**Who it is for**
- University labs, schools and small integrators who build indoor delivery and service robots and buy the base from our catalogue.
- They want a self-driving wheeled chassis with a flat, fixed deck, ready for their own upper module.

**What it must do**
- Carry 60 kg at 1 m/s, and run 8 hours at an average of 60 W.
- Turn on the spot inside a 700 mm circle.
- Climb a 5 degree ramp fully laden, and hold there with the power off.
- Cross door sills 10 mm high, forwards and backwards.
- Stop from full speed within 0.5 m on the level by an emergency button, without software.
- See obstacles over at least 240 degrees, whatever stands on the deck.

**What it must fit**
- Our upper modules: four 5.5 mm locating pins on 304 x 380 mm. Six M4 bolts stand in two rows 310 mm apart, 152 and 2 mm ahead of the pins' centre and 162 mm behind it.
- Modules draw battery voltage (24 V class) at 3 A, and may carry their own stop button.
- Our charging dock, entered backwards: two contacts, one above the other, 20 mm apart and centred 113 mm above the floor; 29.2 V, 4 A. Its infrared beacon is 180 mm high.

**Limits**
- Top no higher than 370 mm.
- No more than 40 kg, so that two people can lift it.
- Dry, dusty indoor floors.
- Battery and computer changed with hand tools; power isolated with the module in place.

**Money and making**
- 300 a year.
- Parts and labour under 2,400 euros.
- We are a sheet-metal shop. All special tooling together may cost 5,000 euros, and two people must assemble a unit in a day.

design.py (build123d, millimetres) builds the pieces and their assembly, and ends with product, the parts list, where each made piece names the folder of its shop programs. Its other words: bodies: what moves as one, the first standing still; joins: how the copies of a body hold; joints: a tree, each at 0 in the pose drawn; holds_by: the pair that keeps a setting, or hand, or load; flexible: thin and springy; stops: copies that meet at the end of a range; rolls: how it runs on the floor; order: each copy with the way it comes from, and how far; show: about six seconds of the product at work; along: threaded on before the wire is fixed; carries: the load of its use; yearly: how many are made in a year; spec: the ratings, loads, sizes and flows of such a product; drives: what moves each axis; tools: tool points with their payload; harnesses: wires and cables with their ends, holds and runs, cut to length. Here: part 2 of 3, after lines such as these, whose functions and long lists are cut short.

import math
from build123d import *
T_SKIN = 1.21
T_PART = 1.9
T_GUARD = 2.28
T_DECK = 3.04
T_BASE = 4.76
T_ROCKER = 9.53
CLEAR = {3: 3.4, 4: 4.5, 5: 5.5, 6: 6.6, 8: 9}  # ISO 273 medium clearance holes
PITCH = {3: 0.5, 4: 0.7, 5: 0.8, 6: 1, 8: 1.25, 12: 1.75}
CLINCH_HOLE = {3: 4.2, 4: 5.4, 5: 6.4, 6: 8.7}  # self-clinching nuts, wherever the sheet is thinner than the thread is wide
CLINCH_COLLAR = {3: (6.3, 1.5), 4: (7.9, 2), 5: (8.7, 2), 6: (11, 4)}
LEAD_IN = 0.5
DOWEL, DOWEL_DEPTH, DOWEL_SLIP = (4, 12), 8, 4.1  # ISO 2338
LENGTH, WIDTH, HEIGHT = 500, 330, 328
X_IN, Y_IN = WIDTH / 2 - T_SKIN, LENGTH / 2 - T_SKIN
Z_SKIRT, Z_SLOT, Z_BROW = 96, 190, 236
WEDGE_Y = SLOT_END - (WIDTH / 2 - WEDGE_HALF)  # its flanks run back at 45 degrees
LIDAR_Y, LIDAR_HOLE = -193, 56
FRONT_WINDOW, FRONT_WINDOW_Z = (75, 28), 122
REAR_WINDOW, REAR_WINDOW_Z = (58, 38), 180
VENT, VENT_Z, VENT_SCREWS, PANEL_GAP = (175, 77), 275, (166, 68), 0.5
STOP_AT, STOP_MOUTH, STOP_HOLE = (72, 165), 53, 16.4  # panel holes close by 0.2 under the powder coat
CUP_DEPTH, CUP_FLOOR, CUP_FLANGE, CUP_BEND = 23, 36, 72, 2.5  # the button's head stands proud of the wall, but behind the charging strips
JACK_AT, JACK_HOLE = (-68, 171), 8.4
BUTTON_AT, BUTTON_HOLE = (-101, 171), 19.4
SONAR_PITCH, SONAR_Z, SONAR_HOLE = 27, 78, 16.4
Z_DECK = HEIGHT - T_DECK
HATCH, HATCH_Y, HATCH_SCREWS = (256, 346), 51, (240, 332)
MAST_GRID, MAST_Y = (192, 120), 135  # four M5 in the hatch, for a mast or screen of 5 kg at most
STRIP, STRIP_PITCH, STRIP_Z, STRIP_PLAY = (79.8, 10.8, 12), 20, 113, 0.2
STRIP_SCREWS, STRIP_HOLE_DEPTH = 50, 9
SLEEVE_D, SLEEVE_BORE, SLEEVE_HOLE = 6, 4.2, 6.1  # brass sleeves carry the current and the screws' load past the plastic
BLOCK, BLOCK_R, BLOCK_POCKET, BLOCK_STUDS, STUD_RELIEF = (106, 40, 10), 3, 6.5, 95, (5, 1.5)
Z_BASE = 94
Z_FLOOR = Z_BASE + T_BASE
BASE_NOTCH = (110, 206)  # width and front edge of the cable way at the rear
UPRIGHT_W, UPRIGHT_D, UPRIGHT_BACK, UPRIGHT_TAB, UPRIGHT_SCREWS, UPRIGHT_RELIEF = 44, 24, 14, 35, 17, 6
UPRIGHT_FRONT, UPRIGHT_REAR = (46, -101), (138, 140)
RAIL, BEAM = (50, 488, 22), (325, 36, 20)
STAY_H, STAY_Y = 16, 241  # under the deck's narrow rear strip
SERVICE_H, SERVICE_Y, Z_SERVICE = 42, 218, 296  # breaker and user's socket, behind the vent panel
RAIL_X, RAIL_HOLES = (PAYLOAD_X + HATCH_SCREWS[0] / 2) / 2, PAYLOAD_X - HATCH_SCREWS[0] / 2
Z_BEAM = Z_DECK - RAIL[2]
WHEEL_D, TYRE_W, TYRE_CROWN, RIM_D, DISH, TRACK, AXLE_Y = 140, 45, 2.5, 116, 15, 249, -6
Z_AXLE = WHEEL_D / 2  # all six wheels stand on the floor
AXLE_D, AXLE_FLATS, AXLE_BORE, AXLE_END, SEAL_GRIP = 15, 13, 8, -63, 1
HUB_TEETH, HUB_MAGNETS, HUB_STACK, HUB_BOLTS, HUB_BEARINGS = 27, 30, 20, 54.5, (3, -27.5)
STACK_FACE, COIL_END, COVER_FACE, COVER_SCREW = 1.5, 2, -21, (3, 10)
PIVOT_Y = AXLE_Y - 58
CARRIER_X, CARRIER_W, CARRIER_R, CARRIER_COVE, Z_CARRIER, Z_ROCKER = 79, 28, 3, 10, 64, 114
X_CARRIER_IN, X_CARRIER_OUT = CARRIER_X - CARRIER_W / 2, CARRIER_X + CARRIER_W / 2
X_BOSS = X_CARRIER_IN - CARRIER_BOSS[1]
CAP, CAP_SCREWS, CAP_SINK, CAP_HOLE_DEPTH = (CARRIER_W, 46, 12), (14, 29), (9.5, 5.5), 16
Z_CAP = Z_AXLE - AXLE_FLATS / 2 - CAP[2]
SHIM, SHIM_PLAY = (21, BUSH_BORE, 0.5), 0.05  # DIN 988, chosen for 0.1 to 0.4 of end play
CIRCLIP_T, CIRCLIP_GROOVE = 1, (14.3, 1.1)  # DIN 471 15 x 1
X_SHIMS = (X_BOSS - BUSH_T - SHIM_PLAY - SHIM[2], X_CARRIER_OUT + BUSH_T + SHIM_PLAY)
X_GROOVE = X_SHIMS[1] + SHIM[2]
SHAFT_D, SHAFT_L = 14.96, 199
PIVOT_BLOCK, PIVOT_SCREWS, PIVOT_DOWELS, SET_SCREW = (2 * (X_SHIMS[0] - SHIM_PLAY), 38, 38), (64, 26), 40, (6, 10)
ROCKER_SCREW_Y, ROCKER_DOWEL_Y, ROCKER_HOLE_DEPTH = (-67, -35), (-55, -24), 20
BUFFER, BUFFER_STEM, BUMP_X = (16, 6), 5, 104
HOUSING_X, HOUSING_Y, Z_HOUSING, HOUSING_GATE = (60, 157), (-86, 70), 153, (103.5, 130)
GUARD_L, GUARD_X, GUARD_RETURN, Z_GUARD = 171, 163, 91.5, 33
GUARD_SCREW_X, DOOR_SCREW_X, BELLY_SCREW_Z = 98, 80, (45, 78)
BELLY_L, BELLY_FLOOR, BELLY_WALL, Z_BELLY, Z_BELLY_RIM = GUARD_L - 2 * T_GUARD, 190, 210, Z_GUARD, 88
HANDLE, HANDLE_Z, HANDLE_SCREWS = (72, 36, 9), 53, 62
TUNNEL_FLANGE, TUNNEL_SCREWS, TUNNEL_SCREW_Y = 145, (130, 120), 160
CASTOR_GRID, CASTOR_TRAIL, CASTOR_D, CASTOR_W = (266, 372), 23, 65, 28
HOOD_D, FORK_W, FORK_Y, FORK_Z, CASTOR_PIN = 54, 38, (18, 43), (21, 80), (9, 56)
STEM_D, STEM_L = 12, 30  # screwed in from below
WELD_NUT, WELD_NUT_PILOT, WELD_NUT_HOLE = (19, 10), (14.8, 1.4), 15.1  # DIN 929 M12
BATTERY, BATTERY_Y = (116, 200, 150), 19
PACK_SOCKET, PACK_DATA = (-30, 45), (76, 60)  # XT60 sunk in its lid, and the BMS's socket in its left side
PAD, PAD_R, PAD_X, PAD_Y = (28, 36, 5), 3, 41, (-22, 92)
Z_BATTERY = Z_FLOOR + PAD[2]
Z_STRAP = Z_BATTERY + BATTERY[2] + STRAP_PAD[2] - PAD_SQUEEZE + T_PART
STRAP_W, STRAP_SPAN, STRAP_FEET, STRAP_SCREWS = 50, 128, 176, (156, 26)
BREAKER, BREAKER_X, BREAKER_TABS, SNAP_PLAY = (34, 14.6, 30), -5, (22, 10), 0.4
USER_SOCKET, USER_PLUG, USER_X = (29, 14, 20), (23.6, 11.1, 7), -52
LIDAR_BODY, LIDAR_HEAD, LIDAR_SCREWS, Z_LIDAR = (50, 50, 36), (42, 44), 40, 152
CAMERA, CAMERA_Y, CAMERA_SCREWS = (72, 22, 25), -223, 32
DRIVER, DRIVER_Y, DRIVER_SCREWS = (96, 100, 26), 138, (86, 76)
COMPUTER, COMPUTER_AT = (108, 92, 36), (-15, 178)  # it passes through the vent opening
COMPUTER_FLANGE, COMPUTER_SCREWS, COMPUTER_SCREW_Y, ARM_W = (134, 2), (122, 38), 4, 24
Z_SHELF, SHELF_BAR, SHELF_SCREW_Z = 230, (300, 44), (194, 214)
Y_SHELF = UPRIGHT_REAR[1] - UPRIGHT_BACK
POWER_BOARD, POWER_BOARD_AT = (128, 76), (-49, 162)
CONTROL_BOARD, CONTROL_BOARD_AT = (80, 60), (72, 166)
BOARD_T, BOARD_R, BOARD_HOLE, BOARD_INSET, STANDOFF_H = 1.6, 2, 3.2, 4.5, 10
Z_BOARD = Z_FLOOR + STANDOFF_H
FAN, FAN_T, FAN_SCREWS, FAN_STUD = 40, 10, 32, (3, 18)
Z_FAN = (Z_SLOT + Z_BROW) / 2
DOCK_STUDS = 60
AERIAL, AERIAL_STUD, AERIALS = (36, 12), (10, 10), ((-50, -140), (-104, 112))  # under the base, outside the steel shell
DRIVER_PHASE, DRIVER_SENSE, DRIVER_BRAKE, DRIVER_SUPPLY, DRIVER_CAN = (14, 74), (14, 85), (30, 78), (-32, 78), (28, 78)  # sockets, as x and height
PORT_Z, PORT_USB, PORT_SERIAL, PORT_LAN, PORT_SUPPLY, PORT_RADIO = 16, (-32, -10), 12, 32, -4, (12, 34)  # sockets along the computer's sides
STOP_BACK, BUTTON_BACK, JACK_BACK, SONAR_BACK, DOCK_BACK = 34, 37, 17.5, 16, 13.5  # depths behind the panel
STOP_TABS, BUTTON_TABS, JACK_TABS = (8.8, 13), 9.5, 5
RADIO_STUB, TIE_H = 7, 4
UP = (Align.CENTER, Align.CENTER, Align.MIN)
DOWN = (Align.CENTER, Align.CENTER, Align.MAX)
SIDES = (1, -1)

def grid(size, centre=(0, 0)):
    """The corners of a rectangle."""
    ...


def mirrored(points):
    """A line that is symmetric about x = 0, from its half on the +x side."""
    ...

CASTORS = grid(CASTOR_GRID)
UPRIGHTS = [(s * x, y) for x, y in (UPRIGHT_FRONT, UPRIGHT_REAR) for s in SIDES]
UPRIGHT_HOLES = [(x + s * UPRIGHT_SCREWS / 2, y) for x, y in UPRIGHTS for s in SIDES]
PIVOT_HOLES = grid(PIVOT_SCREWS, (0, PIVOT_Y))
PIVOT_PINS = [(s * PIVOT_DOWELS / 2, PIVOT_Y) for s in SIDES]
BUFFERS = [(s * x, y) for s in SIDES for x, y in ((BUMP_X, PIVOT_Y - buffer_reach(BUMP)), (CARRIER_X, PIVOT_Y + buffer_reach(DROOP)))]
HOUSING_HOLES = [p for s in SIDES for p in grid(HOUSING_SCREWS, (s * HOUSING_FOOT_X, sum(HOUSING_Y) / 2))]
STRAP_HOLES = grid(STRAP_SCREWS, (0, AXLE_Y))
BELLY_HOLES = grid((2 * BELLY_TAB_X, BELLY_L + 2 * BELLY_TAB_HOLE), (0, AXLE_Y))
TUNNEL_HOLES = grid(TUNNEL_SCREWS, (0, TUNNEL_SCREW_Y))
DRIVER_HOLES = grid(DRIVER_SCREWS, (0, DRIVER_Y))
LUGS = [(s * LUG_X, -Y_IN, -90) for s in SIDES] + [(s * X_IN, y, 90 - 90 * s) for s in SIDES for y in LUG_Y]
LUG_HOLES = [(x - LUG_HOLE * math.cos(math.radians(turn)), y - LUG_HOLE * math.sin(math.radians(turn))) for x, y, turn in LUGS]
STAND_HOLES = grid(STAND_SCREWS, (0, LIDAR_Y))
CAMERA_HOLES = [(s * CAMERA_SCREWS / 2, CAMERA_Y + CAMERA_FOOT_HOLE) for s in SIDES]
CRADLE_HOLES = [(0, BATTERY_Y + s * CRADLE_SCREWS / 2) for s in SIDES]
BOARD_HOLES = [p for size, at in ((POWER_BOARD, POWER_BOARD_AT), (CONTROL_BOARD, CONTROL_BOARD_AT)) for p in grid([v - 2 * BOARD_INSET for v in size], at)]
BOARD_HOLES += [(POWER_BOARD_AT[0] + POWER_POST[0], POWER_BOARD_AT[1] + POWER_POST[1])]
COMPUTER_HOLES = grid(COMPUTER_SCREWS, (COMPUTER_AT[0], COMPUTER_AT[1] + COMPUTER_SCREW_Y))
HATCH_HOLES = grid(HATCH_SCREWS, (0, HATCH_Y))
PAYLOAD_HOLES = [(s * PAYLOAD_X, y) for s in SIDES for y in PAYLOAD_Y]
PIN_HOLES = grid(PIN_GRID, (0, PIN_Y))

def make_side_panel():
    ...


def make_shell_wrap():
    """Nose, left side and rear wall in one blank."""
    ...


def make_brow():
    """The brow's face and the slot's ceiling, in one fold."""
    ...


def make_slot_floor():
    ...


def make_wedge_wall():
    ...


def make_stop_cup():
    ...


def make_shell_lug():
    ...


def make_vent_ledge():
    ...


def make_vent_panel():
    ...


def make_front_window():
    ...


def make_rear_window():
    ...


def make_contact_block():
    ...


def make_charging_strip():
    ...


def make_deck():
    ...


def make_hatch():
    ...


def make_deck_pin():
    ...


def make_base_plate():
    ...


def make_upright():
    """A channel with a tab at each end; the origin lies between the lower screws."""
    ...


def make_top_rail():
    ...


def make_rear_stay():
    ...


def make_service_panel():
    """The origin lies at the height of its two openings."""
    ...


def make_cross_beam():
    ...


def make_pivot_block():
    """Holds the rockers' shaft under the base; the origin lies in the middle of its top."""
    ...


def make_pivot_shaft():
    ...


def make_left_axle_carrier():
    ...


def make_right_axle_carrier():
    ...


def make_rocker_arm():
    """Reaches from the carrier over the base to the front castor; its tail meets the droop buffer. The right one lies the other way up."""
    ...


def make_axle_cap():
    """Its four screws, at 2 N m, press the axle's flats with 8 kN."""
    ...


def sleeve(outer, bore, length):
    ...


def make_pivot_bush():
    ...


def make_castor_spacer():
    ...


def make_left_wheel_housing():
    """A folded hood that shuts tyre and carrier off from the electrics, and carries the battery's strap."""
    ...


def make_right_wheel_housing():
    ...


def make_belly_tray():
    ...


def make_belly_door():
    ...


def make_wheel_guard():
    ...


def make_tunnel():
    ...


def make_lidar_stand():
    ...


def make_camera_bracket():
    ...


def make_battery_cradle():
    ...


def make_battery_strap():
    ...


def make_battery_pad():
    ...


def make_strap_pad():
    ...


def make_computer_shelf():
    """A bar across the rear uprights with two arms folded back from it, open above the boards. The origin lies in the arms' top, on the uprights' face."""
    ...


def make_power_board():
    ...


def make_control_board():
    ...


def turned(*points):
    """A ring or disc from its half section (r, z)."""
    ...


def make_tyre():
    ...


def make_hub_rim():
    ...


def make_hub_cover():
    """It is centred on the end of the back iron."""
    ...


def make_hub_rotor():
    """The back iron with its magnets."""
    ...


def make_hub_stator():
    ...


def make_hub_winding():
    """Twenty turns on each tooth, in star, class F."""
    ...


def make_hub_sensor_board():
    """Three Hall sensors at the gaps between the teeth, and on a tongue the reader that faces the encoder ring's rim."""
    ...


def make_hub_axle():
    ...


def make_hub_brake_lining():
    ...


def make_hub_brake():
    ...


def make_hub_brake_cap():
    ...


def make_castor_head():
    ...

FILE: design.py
def make_castor_fork():
    r, (near, far), (low, top) = HOOD_D / 2, FORK_Y, FORK_Z
    with BuildPart() as fork:
        with BuildSketch(Plane.XY.offset(low)):  # hood
            Circle(r)
            Circle(r - 1.5, mode=Mode.SUBTRACT)
        extrude(amount=top - low)
        with BuildSketch(Plane.YZ):
            Polygon((-r - 1, low), (near, low), (-r - 1, top - 3), align=None)
        extrude(amount=r, both=True, mode=Mode.SUBTRACT)
        with Locations((0, (near + far) / 2, low)):  # cheeks
            Box(FORK_W, far - near, top - low, align=UP)
            Box(FORK_W - 4, far - near, top - low - 2, align=UP, mode=Mode.SUBTRACT)
        with BuildSketch(Plane.XZ):  # swivel race
            Polygon((0, top - 2), (r, top - 2), (r + 0.7, top), (r + 0.7, Z_BASE - 3), (22.1, Z_BASE - 3), (22.1, Z_BASE - 12), (0, Z_BASE - 12), align=None)
        revolve(axis=Axis.Z)
        with Locations((0, CASTOR_TRAIL, CASTOR_D / 2)):
            Cylinder(CASTOR_PIN[0] / 2, CASTOR_PIN[1], rotation=(0, 90, 0))
    return fork.part


def make_castor_wheel():
    with BuildPart() as wheel:
        Cylinder(CASTOR_D / 2, CASTOR_W)
        fillet(wheel.edges().filter_by(GeomType.CIRCLE), CASTOR_W / 2 - 1)
        Cylinder(8, FORK_W - 4.4)
        Hole(CASTOR_PIN[0] / 2 + 0.05)
    return wheel.part


# ---------------------------------------------------------------- bought: electrics

def make_battery():
    with BuildPart() as battery:
        Box(*BATTERY, align=UP)
        fillet(battery.edges(), 4)
        with Locations((*PACK_SOCKET, BATTERY[2] - 8)):  # XT60
            Box(15.9, 8.6, 8, align=UP, mode=Mode.SUBTRACT)
            with GridLocations(7.2, 0, 2, 1):
                Cylinder(2.2, 7.5, align=UP)
        with Locations((BATTERY[0] / 2, *PACK_DATA)):
            Box(10, 10.2, 6.1, mode=Mode.SUBTRACT)
        with Locations((0, -70, BATTERY[2])):  # grip
            Box(80, 22, 16, align=DOWN, mode=Mode.SUBTRACT)
    return battery.part


def snap_in(size):
    """A body behind a panel's face at z = 0, with a bezel in front and a barb at each end."""
    with BuildPart() as body:
        Box(*size, align=DOWN)
        Box(size[0] + 5, size[1] + 3.4, 2, align=UP)
        with BuildSketch(Plane.XZ):
            Polygon(*mirrored([(size[0] / 2, -T_PART - 6), (size[0] / 2 + 0.7, -T_PART)]), align=None)
        extrude(amount=size[1] / 4, both=True)
    return body.part


def make_breaker():
    body = snap_in(BREAKER)
    with BuildPart() as breaker:
        add(body)
        with BuildSketch(Plane.XZ):  # rocker
            Polygon((-13, 2), (13, 2), (13, 8), (0, 4), (-13, 3), align=None)
        extrude(amount=5.5, both=True)
        with Locations((0, 0, -BREAKER[2])), GridLocations(BREAKER_TABS[0], 0, 2, 1):
            Box(6.3, 0.8, BREAKER_TABS[1], align=DOWN)
    return breaker.part


def make_user_socket():
    body = snap_in(USER_SOCKET)
    with BuildPart() as socket:
        add(body)
        with Locations((0, 0, 2), (0, 0, -USER_SOCKET[2])):
            Box(USER_PLUG[0] + 0.2, USER_PLUG[1] + 0.2, 2 * USER_PLUG[2], mode=Mode.SUBTRACT)
    return socket.part


def make_user_plug():
    """Comes with two wire links that close the stop loops."""
    with BuildPart() as plug:
        Box(*USER_PLUG, align=DOWN)
        Box(*USER_PLUG[:2], 9, align=UP)
        with Locations((0, 0, 9)), GridLocations(3.81, 0, 6, 1):
            Box(2.6, 3, 5, align=DOWN, mode=Mode.SUBTRACT)
    return plug.part


def make_servo_driver():
    with BuildPart() as driver:
        Box(*DRIVER, align=DOWN)
        fillet(driver.edges().filter_by(Axis.Z), 2)
        with Locations((0, 0, -2)), GridLocations(*DRIVER_SCREWS, 2, 2):
            Box(12, 12, DRIVER[2], align=DOWN, mode=Mode.SUBTRACT)
            Hole(CLEAR[4] / 2)
        with Locations((0, 0, -DRIVER[2])), GridLocations(6, 0, 11, 1):  # ribs
            Box(3, DRIVER[1] - 24, 3, mode=Mode.SUBTRACT)
        for (x, z), size in ((DRIVER_PHASE, (12.1, 12, 5.9)), (DRIVER_SENSE, (18.2, 9, 4.9)), (DRIVER_BRAKE, (7.7, 10, 6.1))):
            with Locations((0, -DRIVER[1] / 2, z - Z_BASE)), GridLocations(2 * x, 0, 2, 1):
                Box(*size, mode=Mode.SUBTRACT)
        for (x, z), size in ((DRIVER_SUPPLY, (15.9, 16, 8.6)), (DRIVER_CAN, (15.2, 10, 6.1))):
            with Locations((x, DRIVER[1] / 2, z - Z_BASE)):
                Box(*size, mode=Mode.SUBTRACT)
        with Locations((DRIVER_SUPPLY[0], DRIVER[1] / 2 - 4.5, DRIVER_SUPPLY[1] - Z_BASE)), GridLocations(7.2, 0, 2, 1):  # XT60 pins
            Cylinder(2.2, 8, rotation=(90, 0, 0))
    return driver.part


def make_computer():
    side = COMPUTER[0] / 2
    with BuildPart() as computer:
        Box(*COMPUTER, align=UP)
        fillet(computer.edges().filter_by(Axis.Z), 3)
        with Locations((0, 0, COMPUTER[2])), GridLocations(7, 0, 14, 1):  # fins
            Box(4.5, COMPUTER[1], 10, align=DOWN, mode=Mode.SUBTRACT)
        with Locations(*[(side, y, PORT_Z) for y in PORT_USB]):
            Box(24, 12.5, 5.1, mode=Mode.SUBTRACT)
        with Locations((side, PORT_SERIAL, PORT_Z)):
            Box(10, 12.7, 6.1, mode=Mode.SUBTRACT)
        with Locations((side, PORT_LAN, PORT_Z)):  # RJ45, free for the user's equipment
            Box(28, 11.9, 8.3, mode=Mode.SUBTRACT)
        with Locations((-side, PORT_SUPPLY, PORT_Z)):
            Box(14, 8.3, 8.9, mode=Mode.SUBTRACT)
        with Locations(*[(-side, y, PORT_Z) for y in PORT_RADIO]):
            Cylinder(3.1, 2 * RADIO_STUB, rotation=(0, 90, 0))
        with BuildSketch():
            RectangleRounded(COMPUTER_FLANGE[0], COMPUTER[1], 3)
            with Locations((0, COMPUTER_SCREW_Y)), GridLocations(*COMPUTER_SCREWS, 2, 2):
                Circle(CLEAR[4] / 2, mode=Mode.SUBTRACT)
        extrude(amount=COMPUTER_FLANGE[1])
    return computer.part


def make_lidar_body():
    with BuildPart() as body:
        Box(*LIDAR_BODY, align=UP)
        fillet(body.edges().filter_by(Axis.Z), 4)
        with GridLocations(LIDAR_SCREWS, LIDAR_SCREWS, 2, 2):
            Cylinder(3 / 2, 8, align=UP, mode=Mode.SUBTRACT)
    return body.part


def make_lidar_head():
    r, h = LIDAR_HEAD[0] / 2, LIDAR_HEAD[1]
    return turned((0, 0), (r + 2, 0), (r + 2, 1), (r, 3), (r, h - 2), (r - 2, h), (0, h))


def make_depth_camera():
    """Its back lies on y = 0."""
    with BuildPart() as camera:
        with BuildSketch(Plane.XZ):
            RectangleRounded(CAMERA[0], CAMERA[2], 5)
        extrude(amount=CAMERA[1])
        with Locations(Plane.XZ.offset(CAMERA[1])), GridLocations(17, 0, 4, 1):  # lenses and projector
            Hole(4.5, 1.5)
        with Locations(Plane.XZ), GridLocations(CAMERA_SCREWS, 0, 2, 1):
            Cylinder(3 / 2, 8, align=UP, mode=Mode.SUBTRACT)
        with Locations((CAMERA[0] / 2, -CAMERA[1] / 2, 0)):  # USB-C
            Box(13, 8.6, 2.8, mode=Mode.SUBTRACT)
    return camera.part


def make_dock_sensor():
    """Its feet stand on the wall at z = 0, above and below the window."""
    with BuildPart() as sensor:
        with BuildSketch(Plane.XY.offset(-2.5)):
            SlotOverall(DOCK_STUDS + 11, 11, rotation=90)
        extrude(amount=-2.5)
        with Locations((0, 0, -2.5)):
            Box(32, 20, DOCK_BACK - 2.5, align=DOWN)
            with GridLocations(10, 0, 3, 1):
                Hole(3, 3)
        with GridLocations(0, DOCK_STUDS, 1, 2):
            Cylinder(5.5, 2.5, align=DOWN)
            CounterBoreHole(CLEAR[3] / 2, STUD_RELIEF[0] / 2, STUD_RELIEF[1])
    return sensor.part


def make_aerial():
    with BuildPart() as aerial:
        Cylinder(AERIAL[0] / 2, AERIAL[1], align=DOWN)
        fillet(aerial.edges().group_by(Axis.Z)[0], 5)
        Cylinder(AERIAL_STUD[0] / 2, AERIAL_STUD[1], align=UP)
    return aerial.part


def make_sonar():
    return turned((0, -SONAR_BACK), (8, -SONAR_BACK), (8, 0), (11, 0), (11, 2), (10, 3), (7.5, 3), (7.5, 0.3), (6.5, 0.3), (6.5, 1.2), (0, 1.2))


def make_stop_body():
    with BuildPart() as body:
        Cylinder(10, 5, align=UP)
        fillet(body.edges().group_by(Axis.Z)[-1], 1.2)
        Cylinder(8, 9.5, align=DOWN)
        Cylinder(6.7, 5, align=UP, mode=Mode.SUBTRACT)
    return body.part


def make_stop_head():
    with BuildPart() as head:
        with Locations((0, 0, 27)):
            Cylinder(14, 13, align=DOWN)
            fillet(head.edges().filter_by(GeomType.CIRCLE), 3)
            Cylinder(6.6, 23, align=DOWN)
    return head.part


def make_stop_contacts():
    with BuildPart() as contacts:
        with Locations((0, 0, -9.5)):
            Box(20, 20, 6, align=DOWN)
            with GridLocations(STOP_TABS[0], 0, 2, 1):
                Box(8.5, 17.8, 18.5, align=DOWN)
        with Locations((0, 0, -STOP_BACK)), GridLocations(*STOP_TABS, 2, 2):
            Box(2.8, 0.5, 6, align=UP)
    return contacts.part


def make_button_body():
    with BuildPart() as body:
        with BuildSketch(Plane.XZ):
            Polygon((0, -30), (8.5, -30), (8.5, -16), (9.5, -16), (9.5, 0), (11, 0), (11, 1.5), (10.5, 2), (8.6, 2), (8.6, -4), (0, -4), align=None)
        revolve(axis=Axis.Z)
        with Locations((0, 0, -BUTTON_BACK)), GridLocations(BUTTON_TABS, 0, 2, 1):
            Box(0.5, 2.8, 7, align=UP)
    return body.part


def make_button_cap():
    return turned((0, -1.5), (8.5, -1.5), (8.5, 2), (8.2, 2.3), (0, 2.3))


def make_charging_jack():
    with BuildPart() as jack:
        with BuildSketch():
            RectangleRounded(10, 11, 1.5)
        extrude(amount=1.5)
        Cylinder(4, 13, align=DOWN)
        with Locations((0, 0, -8.5)):  # for a 5.5 x 2.5 barrel plug
            Cylinder(2.9, 10, align=UP, mode=Mode.SUBTRACT)
            Cylinder(1.2, 8.5, align=UP)
        with Locations((0, 0, -JACK_BACK)), GridLocations(JACK_TABS, 0, 2, 1):
            Box(0.4, 2.2, 4.5, align=UP)
    return jack.part


def make_fan_frame():
    with BuildPart() as frame:
        with BuildSketch():
            RectangleRounded(FAN, FAN, 3.4)
            Circle(18.7, mode=Mode.SUBTRACT)
        extrude(amount=FAN_T)
        with BuildSketch():
            Circle(10.5)
            with PolarLocations(14.5, 3, 90):
                Rectangle(10, 3.8)
        extrude(amount=2)
        with GridLocations(FAN_SCREWS, FAN_SCREWS, 2, 2):
            Hole(3.5 / 2)
    return frame.part


def make_fan_rotor():
    with BuildPart() as rotor:
        with Locations((0, 0, 5.8)):
            Cylinder(10.5, 7)
            with PolarLocations(13.6, 7):
                Box(8, 9, 0.8, rotation=(38, 0, 0))
    return rotor.part


# ---------------------------------------------------------------- bought: fittings and fasteners

def make_door_handle():
    w, h, d = HANDLE
    with BuildPart() as handle:
        Box(w, h, 1.5, align=UP)
        with GridLocations(w - 3, 0, 2, 1):
            Box(3, h, d, align=UP)
        with Locations((0, 6 - h / 2, d - 3.5)):
            Cylinder(3.2, w, rotation=(0, 90, 0))
        with GridLocations(HANDLE_SCREWS, 0, 2, 1):
            Cylinder(4, d - 1, align=UP)
            Cylinder(4 / 2, d - 2, align=UP, mode=Mode.SUBTRACT)
    return handle.part


def make_tie_mount():
    with BuildPart() as mount:
        Box(15, 15, 1.5, align=UP)
        with Locations((0, 0, 1.5)):
            Box(7, 7, TIE_H - 1.5, align=UP)
            Box(7, 4, 1.4, align=UP, mode=Mode.SUBTRACT)
            Box(4, 7, 1.4, align=UP, mode=Mode.SUBTRACT)
    return mount.part


def make_edge_trim():
    with BuildPart() as trim:
        with BuildSketch(Plane.YZ), Locations((-1.75, 0)):
            RectangleRounded(6.5, T_BASE + 3, 1.4)
        extrude(amount=BASE_NOTCH[0] / 2 - 6, both=True)
        Box(BASE_NOTCH[0], 6, T_BASE, align=(Align.CENTER, Align.MAX, Align.CENTER), mode=Mode.SUBTRACT)
    return trim.part


def make_screw(standard, d, length):
    """A socket screw: ISO4762 cap, ISO7380 button, ISO7380-2 flanged button or ISO10642 countersunk."""
    head, high, key = {"ISO4762": {3: (5.5, 3, 2.5), 4: (7, 4, 3), 5: (8.5, 5, 4), 6: (10, 6, 5), 8: (13, 8, 6)},
                       "ISO7380": {3: (5.7, 1.65, 2), 4: (7.6, 2.2, 2.5), 5: (9.5, 2.75, 3), 6: (10.5, 3.3, 4)},
                       "ISO7380-2": {4: (7.6, 2.2, 2.5), 6: (10.5, 3.3, 4)},
                       "ISO10642": {4: (8.96, 0, 2.5)}}[standard][d]
    with BuildPart() as screw:
        if standard == "ISO10642":
            Cone(d / 2, head / 2, (head - d) / 2, align=DOWN)
        else:
            Cylinder(head / 2, high, align=UP)
            fillet(screw.edges().group_by(Axis.Z)[-1], high * (0.1 if standard == "ISO4762" else 0.8))
        if standard == "ISO7380-2":
            Cylinder({4: 9.4, 6: 13.6}[d] / 2, 0.2 * d, align=UP)
        Cylinder(d / 2, length, align=DOWN)
        with BuildSketch(Plane.XY.offset(high)):
            RegularPolygon(key / 2, 6, major_radius=False)
        extrude(amount=-0.6 * key, mode=Mode.SUBTRACT)
    return screw.part


def make_set_screw():
    with BuildPart() as screw:
        Cylinder(SET_SCREW[0] / 2, SET_SCREW[1], align=DOWN)
        chamfer(screw.edges().group_by(Axis.Z)[0], 0.6)
        with BuildSketch():
            RegularPolygon(1.5, 6, major_radius=False)
        extrude(amount=-3.5, mode=Mode.SUBTRACT)
    return screw.part


def make_dowel():
    with BuildPart() as dowel:
        Cylinder(DOWEL[0] / 2, DOWEL[1], align=UP)
        chamfer(dowel.edges().filter_by(GeomType.CIRCLE), 0.4)
    return dowel.part


def make_circlip():
    r = CIRCLIP_GROOVE[0] / 2
    with BuildPart() as clip:
        with BuildSketch():
            with Locations((0, 0.4)):
                Circle(r + 1.8)
            with Locations((0, -r - 1)):  # lugs
                RectangleRounded(10, 5, 1.5)
                Rectangle(3.2, 6, mode=Mode.SUBTRACT)
            Circle(r, mode=Mode.SUBTRACT)
            with Locations((0, -r - 1.3)), GridLocations(6.6, 0, 2, 1):
                Circle(0.85, mode=Mode.SUBTRACT)
        extrude(amount=CIRCLIP_T)
    return clip.part


def make_rocker_buffer():
    r, stem = BUFFER[0] / 2, BUFFER_STEM / 2 + 0.15
    return turned((0, -4.5), (stem - LEAD_IN, -4.5), (stem, -4), (stem, 0), (r, 0), (r, BUFFER[1]), (0, BUFFER[1]))


def make_fan_stud():
    with BuildPart() as stud:
        Cylinder(FAN_STUD[0] / 2, FAN_STUD[1], align=UP)  # its flush head sinks into the sheet
    return stud.part


def make_nut(d, flats, high):
    with BuildPart() as nut:
        with BuildSketch():
            RegularPolygon(flats / 2, 6, major_radius=False)
        extrude(amount=high)
        Hole(d / 2)
    return nut.part


def make_stud_nut():
    hexagon = make_nut(3, 5.5, 2.4)
    with BuildPart() as nut:
        add(hexagon)
        Cylinder(2.6, 4, align=UP)
        Hole(3 / 2)
    return nut.part


def make_castor_nut():
    hexagon = make_nut(STEM_D, *WELD_NUT)
    with BuildPart() as nut:
        add(hexagon)
        Cylinder(WELD_NUT_PILOT[0] / 2, WELD_NUT_PILOT[1], align=DOWN)
        Hole(STEM_D / 2)
    return nut.part


def make_clinch_nut(d):
    hole, (collar, high) = CLINCH_HOLE[d], CLINCH_COLLAR[d]
    return turned((d / 2, -0.9), (hole / 2, -0.9), (hole / 2, 0), (collar / 2, 0), (collar / 2, high), (d / 2, high))


def make_weld_stud(length):
    return turned((0, 0), (2.25, 0), (2.25, 1), (1.5, 1), (1.5, length), (0, length))


def make_standoff():
    with BuildPart() as standoff:
        with BuildSketch():
            RegularPolygon(5.5 / 2, 6, major_radius=False)
        extrude(amount=STANDOFF_H)
        Cylinder(3 / 2, 4, align=DOWN)
        with Locations((0, 0, STANDOFF_H)):
            Hole(3 / 2, 6)
    return standoff.part


# ---------------------------------------------------------------- assembly

# Turns that point a piece's +z down, to the front, to the rear, and to the left or right
BELOW, FRONT, REAR = (180, 0, 0), (90, 0, 0), (-90, 0, 0)
OUTWARD = {1: (0, 90, 0), -1: (0, -90, 0)}
TOP, UNDER, AHEAD, BEHIND, LEFT, RIGHT = (0, 0, 1), (0, 0, -1), (0, -1, 0), (0, 1, 0), (1, 0, 0), (-1, 0, 0)

SCREWS = {  # all but the strips' screws are set with medium threadlocker, as are the castors' stems
    "Upright screw": ("ISO4762", 6, 12), "Frame screw": ("ISO7380-2", 6, 10), "Module screw": ("ISO4762", 5, 45),
    "Rocker screw": ("ISO4762", 8, 25), "Clamp screw": ("ISO4762", 5, 16),
    "Belly screw": ("ISO7380", 4, 6), "Guard screw": ("ISO7380", 4, 6), "Door screw": ("ISO7380", 4, 6),
    "Handle screw": ("ISO7380", 4, 8), "Tunnel screw": ("ISO7380", 4, 6), "Driver screw": ("ISO4762", 4, 6),
    "Stand screw": ("ISO4762", 4, 6), "Sensor screw": ("ISO4762", 3, 8), "Cradle screw": ("ISO7380", 4, 6),
    "Strap screw": ("ISO4762", 4, 6), "Housing screw": ("ISO4762", 4, 6), "Shelf screw": ("ISO4762", 4, 8),
    "Computer screw": ("ISO4762", 4, 8), "Board screw": ("ISO4762", 3, 6), "Shell screw": ("ISO7380-2", 4, 10),
    "Strip screw": ("ISO7380", 4, 10), "Vent screw": ("ISO7380", 3, 5), "Hatch screw": ("ISO10642", 4, 8),
}

Z_BOARD_TOP = Z_BOARD + BOARD_T
Y_DOOR = AXLE_Y - BELLY_L / 2
Y_STOP = Y_IN - CUP_DEPTH
X_UPRIGHT = UPRIGHT_FRONT[0] + UPRIGHT_W / 2
CLINCH_NUTS = {  # by thread: the sheet, the place on it and the way the collar faces; set before a powder coat or after anodising
    3: [*[(f"Top rail-{1 + (x < 0)}", (x, y, Z_DECK - T_PART), UNDER) for x, y in PIN_HOLES],
        *[("Vent ledge-1", (x, Y_IN - T_PART, z), AHEAD) for x, z in grid(VENT_SCREWS, (0, VENT_Z))]],
    4: [*[(f"Top rail-{1 + (x < 0)}", (x, y, Z_DECK - T_PART), UNDER) for x, y in HATCH_HOLES + PAYLOAD_HOLES],
        *[(f"Shell lug-{k}", (x, y, Z_FLOOR + T_PART), TOP) for k, (x, y) in enumerate(LUG_HOLES, 1)],
        *[(f"Upright-{3 + (s < 0)}", (s * UPRIGHT_REAR[0], Y_SHELF + T_PART, z), BEHIND) for s in SIDES for z in SHELF_SCREW_Z],
        *[("Computer shelf-1", (x, y, Z_SHELF - T_DECK), UNDER) for x, y in COMPUTER_HOLES],
        *[(f"{'Left' if x > 0 else 'Right'} wheel housing-1", (x, y, Z_HOUSING - T_PART), UNDER) for x, y in STRAP_HOLES],
        *[("Belly tray-1", (s * x, AXLE_Y - facing[1] * (BELLY_L / 2 - T_PART), z), facing)
          for x, facing in ((DOOR_SCREW_X, BEHIND), (GUARD_SCREW_X, BEHIND), (GUARD_SCREW_X, AHEAD)) for s in SIDES for z in BELLY_SCREW_Z]],
    5: [*[("Base plate-1", (x, y, Z_FLOOR), TOP) for x, y in PIVOT_HOLES],
        *[("Hatch-1", (x, y, Z_DECK), UNDER) for x, y in grid(MAST_GRID, (0, MAST_Y))]],
    6: [(f"Upright-{k // 2 + 1}", (x, y, z), facing)
        for k, (x, y) in enumerate(UPRIGHT_HOLES) for z, facing in ((Z_FLOOR + T_PART, TOP), (Z_BEAM - 2 * T_PART, UNDER))],
}
TIES = {  # tie mounts: the seat, the place on it, the way the mount faces, and the way of the bundle
    "left motor": ("Base plate-1", (DRIVER_SENSE[0], 35, Z_BASE), UNDER, BEHIND),
    "right motor": ("Base plate-1", (-DRIVER_SENSE[0], 35, Z_BASE), UNDER, BEHIND),
    "floor": ("Base plate-1", (78, 216, Z_FLOOR), TOP, LEFT),
    "nose": ("Base plate-1", (68, -172, Z_FLOOR), TOP, BEHIND),
    "left upright": ("Upright-1", (X_UPRIGHT, -102, 165), LEFT, BEHIND),
    "left strap": ("Battery strap-1", (STRAP_SPAN / 2, AXLE_Y, 190), LEFT, BEHIND),
    "left bar": ("Computer shelf-1", (102, Y_SHELF - T_DECK, 204), AHEAD, TOP),
    "right upright": ("Upright-2", (-X_UPRIGHT, -102, 250), RIGHT, BEHIND),
    "right strap": ("Battery strap-1", (-STRAP_SPAN / 2, AXLE_Y, 205), RIGHT, BEHIND),
    "right bar": ("Computer shelf-1", (-78, Y_SHELF - T_DECK, 198), AHEAD, UNDER),
    "aerial upright": ("Upright-2", (-X_UPRIGHT, -102, 165), RIGHT, BEHIND),
    "aerial strap": ("Battery strap-1", (-STRAP_SPAN / 2, AXLE_Y + 14, 180), RIGHT, BEHIND),
    "aerial bar": ("Computer shelf-1", (-110, Y_SHELF - T_DECK, 204), AHEAD, TOP),
    "rear upright": ("Upright-4", (UPRIGHT_W / 2 - UPRIGHT_REAR[0], UPRIGHT_REAR[1] + 1, 255), LEFT, TOP),
    "beam top": ("Cross beam-2", (42, UPRIGHT_REAR[1], Z_BEAM), TOP, BEHIND),
    "beam front": ("Cross beam-2", (-68, UPRIGHT_REAR[1] - BEAM[1] / 2, Z_BEAM - 12), AHEAD, RIGHT),
    "beam rear": ("Cross beam-2", (-68, UPRIGHT_REAR[1] + BEAM[1] / 2, Z_BEAM - 12), BEHIND, RIGHT),
    "left shelf": ("Computer shelf-1", (70, Y_SHELF, 196), BEHIND, TOP),
    "shelf": ("Computer shelf-1", (-97, Y_SHELF, 210), BEHIND, UNDER),
    "left wall": ("Shell wrap-1", (25, Y_IN, 142), AHEAD, RIGHT),
    "right wall": ("Shell wrap-1", (-72, Y_IN, 142), AHEAD, RIGHT),
}


def rocker(side):
    return Location((0, 0, Z_ROCKER + T_ROCKER / 2), (0, 90 - 90 * side, 0))


def on_pivot(side, x, way=1):
    """A place on the rockers' shaft, facing outward, or inward with way -1."""
    return Location((side * x, PIVOT_Y, Z_AXLE), OUTWARD[side * way])


def hub(side):
    return Location((side * TRACK / 2, AXLE_Y, Z_AXLE), OUTWARD[side])


def castor(x, y):
    return Location((x, y, 0), (0, 0, 180 * (y > 0)))


def on_rear(at, y=LENGTH / 2):
    return Location((at[0], y, at[1]), REAR)


if __name__ == "__main__":
    screw = {name: make_screw(*size) for name, size in SCREWS.items()}
    lug, pin, upright, rail, beam = make_shell_lug(), make_deck_pin(), make_upright(), make_top_rail(), make_cross_beam()
    arm, cap, spacer, dowel = make_rocker_arm(), make_axle_cap(), make_castor_spacer(), make_dowel()
    tyre, rim, cover, rotor, stator = make_tyre(), make_hub_rim(), make_hub_cover(), make_hub_rotor(), make_hub_stator()
    winding, sensor_board, axle, hub_screw = make_hub_winding(), make_hub_sensor_board(), make_hub_axle(), make_screw("ISO7380", *COVER_SCREW)
    inner_ring, outer_ring, hub_seal, encoder_ring = sleeve(20.4, AXLE_D, 9), sleeve(32, 20.6, 9), sleeve(24, AXLE_D - SEAL_GRIP, 2.4), sleeve(52, 42, 3)
    castor_head, castor_fork, castor_wheel = make_castor_head(), make_castor_fork(), make_castor_wheel()
    guard, pad, strip, sonar, aerial = make_wheel_guard(), make_battery_pad(), make_charging_strip(), make_sonar(), make_aerial()
    bush, shim, circlip, buffer = make_pivot_bush(), sleeve(*SHIM), make_circlip(), make_rocker_buffer()
    brake, lining, brake_cap, aerial_nut = make_hub_brake(), make_hub_brake_lining(), make_hub_brake_cap(), make_nut(AERIAL_STUD[0], 14, 3)
    standoff, tie_mount, stud_nut, castor_nut, sonar_ring = make_standoff(), make_tie_mount(), make_stud_nut(), make_castor_nut(), sleeve(21, 16, 4)
    clinch_nut = {d: make_clinch_nut(d) for d in CLINCH_NUTS}
    clinched_at = {d: [Location(Plane(at, z_dir=facing)) for _, at, facing in nuts] for d, nuts in CLINCH_NUTS.items()}
    block_stud, sensor_stud, fan_stud = make_weld_stud(16), make_weld_stud(10), make_fan_stud()
    strip_sleeve, fan_studs = sleeve(SLEEVE_D, SLEEVE_BORE, BLOCK[2] - BLOCK_POCKET), grid((FAN_SCREWS, FAN_SCREWS), (0, Z_FAN))
    block_studs, sensor_studs = [(s * BLOCK_STUDS / 2, STRIP_Z) for s in SIDES], [(0, REAR_WINDOW_Z + s * DOCK_STUDS / 2) for s in SIDES]
    sonars = [(s * SONAR_PITCH / 2, SONAR_Z) for s in SIDES]

    assembly = Compound(children=[
        Location((0, 0, Z_BASE)) * make_base_plate(),  # Base plate-1
        *[Location((x, y, Z_FLOOR), (0, 0, 180 * (y < 0))) * upright for x, y in UPRIGHTS],  # Upright
        *[at * clinch_nut[3] for at in clinched_at[3]],  # Clinch nut M3
        *[at * clinch_nut[4] for at in clinched_at[4]],  # Clinch nut M4
        *[at * clinch_nut[5] for at in clinched_at[5]],  # Clinch nut M5
        *[at * clinch_nut[6] for at in clinched_at[6]],  # Clinch nut M6
        *[Location((x, y, Z_BASE), BELOW) * screw["Upright screw"] for x, y in UPRIGHT_HOLES],  # Upright screw
        *[Location((0, y, Z_BEAM)) * beam for _, y in (UPRIGHT_FRONT, UPRIGHT_REAR)],  # Cross beam
        *[Location((s * RAIL_X, 0, Z_DECK)) * rail for s in SIDES],  # Top rail
        on_rear((0, Z_DECK - STAY_H / 2), STAY_Y - T_BASE / 2) * make_rear_stay(),  # Rear stay-1
        Location((0, SERVICE_Y, Z_SERVICE)) * make_service_panel(),  # Service panel-1
        on_rear((BREAKER_X, Z_SERVICE), SERVICE_Y) * make_breaker(),  # Breaker-1
        on_rear((USER_X, Z_SERVICE), SERVICE_Y) * make_user_socket(),  # User socket-1
        on_rear((USER_X, Z_SERVICE), SERVICE_Y + 2) * make_user_plug(),  # User plug-1
        *[Location((x, y, Z_BEAM)) * screw["Frame screw"] for x, y in UPRIGHT_HOLES],  # Frame screw
        Location((0, 0, HEIGHT)) * make_deck(),  # Deck-1
        *[Location((x, y, HEIGHT)) * pin for x, y in PIN_HOLES],  # Deck pin
        Location((0, HATCH_Y, HEIGHT)) * make_hatch(),  # Hatch-1
        *[Location((x, y, HEIGHT)) * screw["Hatch screw"] for x, y in HATCH_HOLES],  # Hatch screw

        Location((0, PIVOT_Y, Z_BASE)) * make_pivot_block(),  # Pivot block-1
        on_pivot(1, 0) * make_pivot_shaft(),  # Pivot shaft-1
        Location((0, PIVOT_Y - SHAFT_D / 2 - SET_SCREW[1], Z_AXLE), FRONT) * make_set_screw(),  # Set screw-1
        Location((0, 0, 0)) * make_left_axle_carrier(),  # Left axle carrier-1
        Location((0, 0, 0)) * make_right_axle_carrier(),  # Right axle carrier-1
        *[on_pivot(s, x, way) * bush for s in SIDES for x, way in ((X_BOSS, -1), (X_CARRIER_OUT, 1))],  # Pivot bush
        *[on_pivot(s, x) * shim for s in SIDES for x in X_SHIMS],  # Shim
        *[on_pivot(s, X_GROOVE + SHIM_PLAY) * circlip for s in SIDES],  # Circlip

        *[Location((s * CARRIER_X, y, Z_ROCKER - DOWEL_DEPTH)) * dowel for s in SIDES for y in ROCKER_DOWEL_Y],  # Dowel
        *[Location((x, y, Z_BASE - DOWEL_DEPTH)) * dowel for x, y in PIVOT_PINS],  # Dowel
        *[rocker(s) * arm for s in SIDES],  # Rocker arm
        *[Location((s * CARRIER_X, y, Z_ROCKER + T_ROCKER)) * screw["Rocker screw"] for s in SIDES for y in ROCKER_SCREW_Y],  # Rocker screw
        *[Location((x, y, Z_FLOOR)) * buffer for x, y in BUFFERS],  # Rocker buffer
        *[Location((s * CARRIER_X, AXLE_Y, Z_CAP), BELOW) * cap for s in SIDES],  # Axle cap
        *[Location((x, y, Z_CAP + CAP_SINK[1]), BELOW) * screw["Clamp screw"] for s in SIDES for x, y in grid(CAP_SCREWS, (s * CARRIER_X, AXLE_Y))],  # Clamp screw
        *[Location((x, y, Z_BASE - PIVOT_BLOCK[2]), BELOW) * screw["Module screw"] for x, y in PIVOT_HOLES],  # Module screw
        Location((0, 0, 0)) * make_left_wheel_housing(),  # Left wheel housing-1
        Location((0, 0, 0)) * make_right_wheel_housing(),  # Right wheel housing-1
        *[Location((x, y, Z_FLOOR + T_PART)) * screw["Housing screw"] for x, y in HOUSING_HOLES],  # Housing screw

        *[hub(s) * axle for s in SIDES],  # Hub axle
        *[hub(s) * stator for s in SIDES],  # Hub stator
        *[hub(s) * winding for s in SIDES],  # Hub winding
        *[hub(s) * sensor_board for s in SIDES],  # Hub sensor board
        *[hub(s) * Location((0, 0, z)) * inner_ring for s in SIDES for z in HUB_BEARINGS],  # Hub bearing inner ring
        *[hub(s) * Location((0, 0, z)) * outer_ring for s in SIDES for z in HUB_BEARINGS],  # Hub bearing outer ring
        *[hub(s) * rim for s in SIDES],  # Hub rim
        *[hub(s) * rotor for s in SIDES],  # Hub rotor
        *[hub(s) * cover for s in SIDES],  # Hub cover
        *[hub(s) * at * Location((0, 0, COVER_FACE), BELOW) * hub_screw for s in SIDES for at in PolarLocations(HUB_BOLTS, 6)],  # Hub cover screw
        *[hub(s) * Location((0, 0, -23.5)) * encoder_ring for s in SIDES],  # Hub encoder ring
        *[hub(s) * Location((0, 0, -30)) * hub_seal for s in SIDES],  # Hub seal
        *[hub(s) * brake for s in SIDES],  # Hub brake
        *[hub(s) * lining for s in SIDES],  # Hub brake lining
        *[hub(s) * brake_cap for s in SIDES],  # Hub brake cap
        *[hub(s) * tyre for s in SIDES],  # Tyre

        *[castor(x, y) * castor_head for x, y in CASTORS],  # Castor head
        *[castor(x, y) * castor_fork for x, y in CASTORS],  # Castor fork
        *[castor(x, y) * Location((0, CASTOR_TRAIL, CASTOR_D / 2), OUTWARD[1]) * castor_wheel for x, y in CASTORS],  # Castor wheel
        *[Location((x, y, Z_FLOOR)) * castor_nut for x, y in CASTORS[2:]],  # Castor nut
        *[Location((x, y, Z_BASE)) * spacer for x, y in CASTORS[:2]],  # Castor spacer

        Location((0, AXLE_Y, 0)) * make_belly_tray(),  # Belly tray-1
        *[Location((x, y, Z_BASE - T_PART), BELOW) * screw["Belly screw"] for x, y in BELLY_HOLES],  # Belly screw
        Location((0, Y_DOOR, HANDLE_Z), FRONT) * make_belly_door(),  # Belly door-1
        *[Location((s * DOOR_SCREW_X, Y_DOOR - T_GUARD, z), FRONT) * screw["Door screw"] for s in SIDES for z in BELLY_SCREW_Z],  # Door screw
        Location((0, Y_DOOR - T_GUARD, HANDLE_Z), FRONT) * make_door_handle(),  # Door handle-1
        *[on_rear((s * HANDLE_SCREWS / 2, HANDLE_Z), Y_DOOR) * screw["Handle screw"] for s in SIDES],  # Handle screw
        *[Location((s * GUARD_X, AXLE_Y, Z_GUARD), (0, 0, 90 - 90 * s)) * guard for s in SIDES],  # Wheel guard
        *[Location((x, y, z), FRONT if y < 0 else REAR) * screw["Guard screw"] for x, y in grid((2 * GUARD_SCREW_X, GUARD_L), (0, AXLE_Y)) for z in BELLY_SCREW_Z],  # Guard screw
        Location((0, TUNNEL_SCREW_Y, Z_BASE)) * make_tunnel(),  # Tunnel-1
        *[Location((x, y, Z_BASE - T_PART), BELOW) * screw["Tunnel screw"] for x, y in TUNNEL_HOLES],  # Tunnel screw
        Location((0, DRIVER_Y, Z_BASE)) * make_servo_driver(),  # Servo driver-1
        *[Location((x, y, Z_BASE - 2), BELOW) * screw["Driver screw"] for x, y in DRIVER_HOLES],  # Driver screw
        Location((0, BASE_NOTCH[1], Z_BASE + T_BASE / 2)) * make_edge_trim(),  # Edge trim-1
        *[Location((x, y, Z_BASE)) * aerial for x, y in AERIALS],  # Aerial
        *[Location((x, y, Z_FLOOR)) * aerial_nut for x, y in AERIALS],  # Aerial nut

        Location((0, BATTERY_Y, Z_FLOOR)) * make_battery_cradle(),  # Battery cradle-1
        *[Location((x, y, Z_FLOOR + T_PART)) * screw["Cradle screw"] for x, y in CRADLE_HOLES],  # Cradle screw
        *[Location((s * PAD_X, y, Z_FLOOR)) * pad for y in PAD_Y for s in SIDES],  # Battery pad
        Location((0, AXLE_Y, Z_STRAP - T_PART), BELOW) * make_strap_pad(),  # Strap pad-1
        Location((0, BATTERY_Y, Z_BATTERY)) * make_battery(),  # Battery-1
        Location((0, AXLE_Y, Z_HOUSING)) * make_battery_strap(),  # Battery strap-1
        *[Location((x, y, Z_HOUSING + T_PART)) * screw["Strap screw"] for x, y in STRAP_HOLES],  # Strap screw
        *[Location((x, y, Z_FLOOR)) * standoff for x, y in BOARD_HOLES],  # Standoff
        Location((*POWER_BOARD_AT, Z_BOARD)) * make_power_board(),  # Power board-1
        Location((*CONTROL_BOARD_AT, Z_BOARD)) * make_control_board(),  # Control board-1
        *[Location((x, y, Z_BOARD_TOP)) * screw["Board screw"] for x, y in BOARD_HOLES],  # Board screw
        Location((0, Y_SHELF, Z_SHELF)) * make_computer_shelf(),  # Computer shelf-1
        *[Location((s * UPRIGHT_REAR[0], Y_SHELF - T_DECK, z), FRONT) * screw["Shelf screw"] for s in SIDES for z in SHELF_SCREW_Z],  # Shelf screw
        Location((*COMPUTER_AT, Z_SHELF)) * make_computer(),  # Computer-1
        *[Location((x, y, Z_SHELF + COMPUTER_FLANGE[1])) * screw["Computer screw"] for x, y in COMPUTER_HOLES],  # Computer screw
        Location((0, LIDAR_Y, Z_FLOOR)) * make_lidar_stand(),  # Lidar stand-1
        Location((0, LIDAR_Y, Z_LIDAR)) * make_lidar_body(),  # Lidar body-1
        Location((0, LIDAR_Y, Z_LIDAR + LIDAR_BODY[2])) * make_lidar_head(),  # Lidar head-1
        *[Location((x, y, Z_LIDAR - T_PART), BELOW) * screw["Sensor screw"] for x, y in grid((LIDAR_SCREWS, LIDAR_SCREWS), (0, LIDAR_Y))],  # Sensor screw
        Location((0, CAMERA_Y, Z_FLOOR)) * make_camera_bracket(),  # Camera bracket-1
        Location((0, CAMERA_Y, FRONT_WINDOW_Z)) * make_depth_camera(),  # Depth camera-1
        *[on_rear((s * CAMERA_SCREWS / 2, FRONT_WINDOW_Z), CAMERA_Y + T_PART) * screw["Sensor screw"] for s in SIDES],  # Sensor screw
        *[Location((x, y, Z_FLOOR + T_PART)) * screw["Stand screw"] for x, y in STAND_HOLES + CAMERA_HOLES],  # Stand screw
        *[Location(Plane(at, along, facing)) * tie_mount for _, at, facing, along in TIES.values()],  # Tie mount

        Location((0, 0, 0)) * make_shell_wrap(),  # Shell wrap-1
        Location(((T_SKIN - WIDTH) / 2, 0, 0)) * make_side_panel(),  # Side panel-1
        Location((0, 0, Z_SLOT - T_SKIN)) * make_slot_floor(),  # Slot floor-1
        Location((0, WEDGE_Y, Z_FAN)) * make_wedge_wall(),  # Wedge wall-1
        Location((0, 0, Z_BROW)) * make_brow(),  # Brow-1
        *[Location((x, y, Z_FLOOR), (0, 0, turn)) * lug for x, y, turn in LUGS],  # Shell lug
        *[Location((x, y, Z_BASE), BELOW) * screw["Shell screw"] for x, y in LUG_HOLES],  # Shell screw
        on_rear(STOP_AT, Y_STOP) * make_stop_cup(),  # Stop cup-1
        on_rear((0, VENT_Z), Y_IN - T_PART) * make_vent_ledge(),  # Vent ledge-1
        Location((0, Y_IN, VENT_Z), (-90, 0, 180)) * make_vent_panel(),  # Vent panel-1
        *[on_rear(at) * screw["Vent screw"] for at in grid(VENT_SCREWS, (0, VENT_Z))],  # Vent screw
        Location((0, -Y_IN, FRONT_WINDOW_Z), FRONT) * make_front_window(),  # Front window-1
        on_rear((0, REAR_WINDOW_Z), Y_IN) * make_rear_window(),  # Rear window-1
        Location((0, WEDGE_Y + T_SKIN + FAN_T, Z_FAN), FRONT) * make_fan_frame(),  # Fan frame-1
        Location((0, WEDGE_Y + T_SKIN + FAN_T, Z_FAN), FRONT) * make_fan_rotor(),  # Fan rotor-1
        *[on_rear(at, WEDGE_Y) * fan_stud for at in fan_studs],  # Fan stud

        on_rear(STOP_AT, Y_STOP) * make_stop_body(),  # Stop button body-1
        on_rear(STOP_AT, Y_STOP) * make_stop_head(),  # Stop button head-1
        on_rear(STOP_AT, Y_STOP - T_SKIN - 4) * sleeve(20, 16, 4),  # Stop button ring-1
        on_rear(STOP_AT, Y_STOP) * make_stop_contacts(),  # Stop button contacts-1
        on_rear(BUTTON_AT) * make_button_body(),  # Power button body-1
        on_rear(BUTTON_AT) * make_button_cap(),  # Power button cap-1
        on_rear(BUTTON_AT, Y_IN - 3) * make_nut(19, 22, 3),  # Power button nut-1
        on_rear(JACK_AT) * make_charging_jack(),  # Charging jack-1
        on_rear(JACK_AT, Y_IN - 2) * make_nut(8, 10, 2),  # Charging jack nut-1
        *[Location((x, Y_IN, z), FRONT) * block_stud for x, z in block_studs],  # Block stud
        on_rear((0, STRIP_Z), Y_IN) * make_contact_block(),  # Contact block-1
        *[on_rear((0, STRIP_Z + s * STRIP_PITCH / 2), Y_IN - BLOCK_POCKET) * strip for s in SIDES],  # Charging strip
        *[Location((x, Y_IN - BLOCK[2], z), FRONT) * screw["Strip screw"] for x, z in grid((STRIP_SCREWS, STRIP_PITCH), (0, STRIP_Z))],  # Strip screw
        *[on_rear(at, Y_IN - BLOCK[2]) * strip_sleeve for at in grid((STRIP_SCREWS, STRIP_PITCH), (0, STRIP_Z))],  # Strip sleeve
        *[Location((x, Y_IN - BLOCK[2], z), FRONT) * stud_nut for x, z in block_studs],  # Stud nut
        *[Location((x, Y_IN, z), FRONT) * sensor_stud for x, z in sensor_studs],  # Sensor stud
        on_rear((0, REAR_WINDOW_Z), Y_IN) * make_dock_sensor(),  # Dock sensor-1
        *[Location((x, Y_IN - 5, z), FRONT) * stud_nut for x, z in sensor_studs],  # Stud nut
        *[on_rear(at, WEDGE_Y + T_SKIN + FAN_T) * stud_nut for at in fan_studs],  # Stud nut
        *[on_rear(at) * sonar for at in sonars],  # Sonar
        *[on_rear(at, Y_IN - 4) * sonar_ring for at in sonars],  # Sonar ring
    ])


# ---------------------------------------------------------------- product

def copies(name, first, last=None, step=1):
    """Name-1 to Name-first, or Name-first to Name-last."""
    return [f"{name}-{k}" for k in (range(first, last + 1, step) if last else range(1, first + 1))]


def made(material, finish, *names):
    return {name: {"folder": name.lower().replace(" ", "_"), "material": material, "finish": finish} for name in names}


def bought(name, material, finish, grams, threads=()):
    return {"bought": name, "material": material, "finish": finish, "grams": grams, **({"threads": list(threads)} if threads else {})}


def thread(male, d, z0, z1, at=(0, 0), pitch=None):
    return {"male": male, "d": d, "pitch": pitch or PITCH[d], "from": [*at, z0], "to": [*at, z1]}


def put(names, way=None, travel=30):
    return {"put": [names] if isinstance(names, str) else names, **({"from": list(way), "travel": travel} if way else {})}


def mounts(*seats):
    return [put(f"Tie mount-{k}", facing, 10) for k, (seat, _, facing, _) in enumerate(TIES.values(), 1) if seat.startswith(seats)]


def group(name, *steps):
    return {"group": name, "steps": list(steps)}


CLINCHED = [(f"Clinch nut M{d}-{k}", sheet, facing) for d, nuts in CLINCH_NUTS.items() for k, (sheet, _, facing) in enumerate(nuts, 1)]


def clinch(sheet):
    return [put(nut, facing, 8) for nut, seat, facing in CLINCHED if seat == sheet]


def with_nuts(sheet):
    return group(f"{sheet} with nuts", put(sheet), *clinch(sheet))


def nutted(sheet):
    return f"@{sheet} with nuts"


WHITE, BLACK = "#f4f5f6 paint", "#2b2b2c paint"
HANDS = (("left", 1, 1), ("right", 2, -1))
CORNERS = ("front left", "front right", "rear left", "rear right")
HUB_MOTOR = "hub servo motor 5.5 inch, 24 V 150 W, 3.5 N m rated, 10 N m peak, spring-applied brake 4 N m, Hall sensors and 4096-count encoder"
CASTOR = "hooded swivel castor 65 x 28 with stem M12 x 30, 40 kg"
LIDAR = "2D lidar 905 nm, 270 degrees, 25 m, USB 5 V 2 W"
STOP = "emergency stop button 16 mm, 28 mm head, twist release, 2 NC, 3 A"
BUTTON = "panel push button 19 mm, momentary, white cap, 5 A"
JACK = "DC barrel socket 5.5 x 2.5, square flange, M8, 30 V 5 A"
SONAR = "ultrasonic range sensor M16, 5 V"
AXIAL_FAN = "axial fan 40 x 40 x 10, 12 V 1 W"
PUCK = "Wi-Fi puck aerial 36 x 12 for metal panels, M10 stud with SMA socket"
OUTLET = "snap-in through-wall pluggable terminal 3.81, 6-way, 8 A, with plug"


def hub_fixed(k):
    return [f"Hub {part}-{k}" for part in ("axle", "stator", "winding", "sensor board", "brake")] + copies("Hub bearing inner ring", 2 * k - 1, 2 * k)


def hub_turning(k):
    return ([f"Hub {part}-{k}" for part in ("rim", "rotor", "cover", "encoder ring", "seal", "brake lining", "brake cap")] + [f"Tyre-{k}"]
            + copies("Hub bearing outer ring", 2 * k - 1, 2 * k) + copies("Hub cover screw", 6 * k - 5, 6 * k))


def carrier(hand):
    return f"{hand.title()} axle carrier-1"


def castor_parts(k):
    return [f"Castor {part}-{k}" for part in ("head", "fork", "wheel")]


def drive_unit(hand, k, side):
    return group(f"{hand} drive unit", put(carrier(hand)), put(f"Pivot bush-{2 * k - 1}", (-side, 0, 0)), put(f"Pivot bush-{2 * k}", (side, 0, 0)),
                 put(copies("Dowel", 2 * k - 1, 2 * k), TOP))


def onto_shaft(hand, k, side):
    """The steps that hang one carrier on the shaft and clamp its motor."""
    out = (side, 0, 0)
    return [put(f"Shim-{2 * k - 1}", out, 65), put(f"@{hand} drive unit", out, 65), put(f"Shim-{2 * k}", out), put(f"Circlip-{k}", out),
            put(hub_fixed(k) + hub_turning(k), UNDER, 100), put(f"Axle cap-{k}", UNDER), put(copies("Clamp screw", 4 * k - 3, 4 * k), UNDER, 45)]


SHELL_WELDS = [  # TIG, stitched inside and ground flush outside
    ("Side panel-1", "Shell wrap-1"), *[(wall, plate) for wall in ("Shell wrap-1", "Side panel-1", "Wedge wall-1") for plate in ("Slot floor-1", "Brow-1")]]
SPOT_WELDS = [("Stop cup-1", "Shell wrap-1"), ("Vent ledge-1", "Shell wrap-1"), *zip(copies("Shell lug", 8), 5 * ["Shell wrap-1"] + 3 * ["Side panel-1"])]
STUD_WELDS = [(stud, "Shell wrap-1") for stud in copies("Block stud", 2) + copies("Sensor stud", 2)]


# ---------------------------------------------------------------- wiring

# Rails: BAT, 25.6 V behind the pack's own 30 A fuse and the 20 A breaker, which trips first, in AWG12 as far as the servo driver; MOTOR, behind the precharged 30 A relay.
# A self-holding switch, started by the power button, feeds USER (3 A, for the user's equipment, fused at 5 A) and VSW (2 A); their fuses reset themselves.
# From VSW: 12 V 2 A for computer and fan, 5 V 1 A for control board and rear sensors. The computer feeds lidar and camera over USB.
# Dock and jack charge at 29.2 V 4 A through diodes and a 6.3 A fuse, whether the robot is on, off or flat.
# Stop: one contact of the button breaks the relay's coil and the precharge (LOOP, STOP_A, RUN), the other the driver's enable input (+5V, STOP_B, ENABLE).
# Both loops also pass the user's socket, for a button on the upper module. Either closes both brakes at once, which the driver's outputs hold open.
# Signals: computer, serial line, control board, CAN to servo driver and BMS, and from each hub motor its Hall sensors and encoder.
# A tilt sensor on the control board holds the robot to 0.5 m/s downhill.
# Nets of the boards' sockets, from pin 1 on
LINK = "+5V GND KEY HOLD DOCK_SENSE ENABLE BAT_SENSE PRECHARGE MOTOR_ON MOTOR_SENSE"
CONTROLS = "DOCK JACK BUTTON STOP_A STOP_B GND GND GND LOOP +5V"
USER = "STOP_B STOP_A USER ENABLE RUN GND"
SENSORS = "+5V TRIG ECHO_L GND +5V TRIG ECHO_R GND +5V IR_L IR_R GND"
CAN_BUS = "GND CAN_H CAN_L"
DRIVER_BUS = CAN_BUS + " ENABLE GND"
SERIAL = "GND TX RX HALT"
PHASES, FEEDBACK, BRAKE_COIL = "U V W", "5V HALL_U HALL_V HALL_W ENC_A ENC_B NTC 0V", "BRAKE_A BRAKE_B"
COLOURS = {"+5V": "red", "5V": "red", "+12V": "yellow", "GND": "black", "0V": "black"}
SIGNAL_COLOURS = ("yellow", "green", "blue", "white", "orange", "grey", "violet", "brown", "pink", "yellow")


def end(on, by, at, out, **words):
    return {"on": on, "by": by, "at": list(at), "out": list(out), **words}


def on_board(name, ref):
    return {"board": f"{name} board-1", "ref": ref}


def on_driver(by, at, out):
    return end("Servo driver-1", by, (at[0], DRIVER_Y + out[1] * DRIVER[1] / 2, at[1]), out, row=LEFT)


def on_computer(by, y, out, stub=0):
    return end("Computer-1", by, (COMPUTER_AT[0] + out[0] * (COMPUTER[0] / 2 + stub), COMPUTER_AT[1] + y, Z_SHELF + PORT_Z), out,
               row=BEHIND, after="Computer screw-4")


def on_breaker(side, out):
    return end("Breaker-1", "flag", (BREAKER_X + side * BREAKER_TABS[0] / 2, SERVICE_Y - BREAKER[2] - BREAKER_TABS[1], Z_SERVICE), out, mm2=6, after="Frame screw-8")  # yellow, fully insulated


def mount(name):
    return f"Tie mount-{list(TIES).index(name) + 1}"


def ties(bundle, *names, **words):
    """Cable ties round a bundle of that diameter, on the named mounts."""
    return {name: {"tie": f"Tie mount-{k}", "at": list(Vector(at) + Vector(facing) * (TIE_H + bundle / 2)), "along": along, **words}
            for k, (name, (_, at, facing, along)) in enumerate(TIES.items(), 1) if name in names}


def pin_to_pin(nets, a, b, size, amps, first=1, prefix=""):
    """One wire for each net, from pin 1 of a to the pin first of b, and so on."""
    return [[prefix + net, f"{a}.{k + 1}", f"{b}.{k + first}", f"{size} {COLOURS.get(net) or SIGNAL_COLOURS[k]}", amps] for k, net in enumerate(nets.split())]
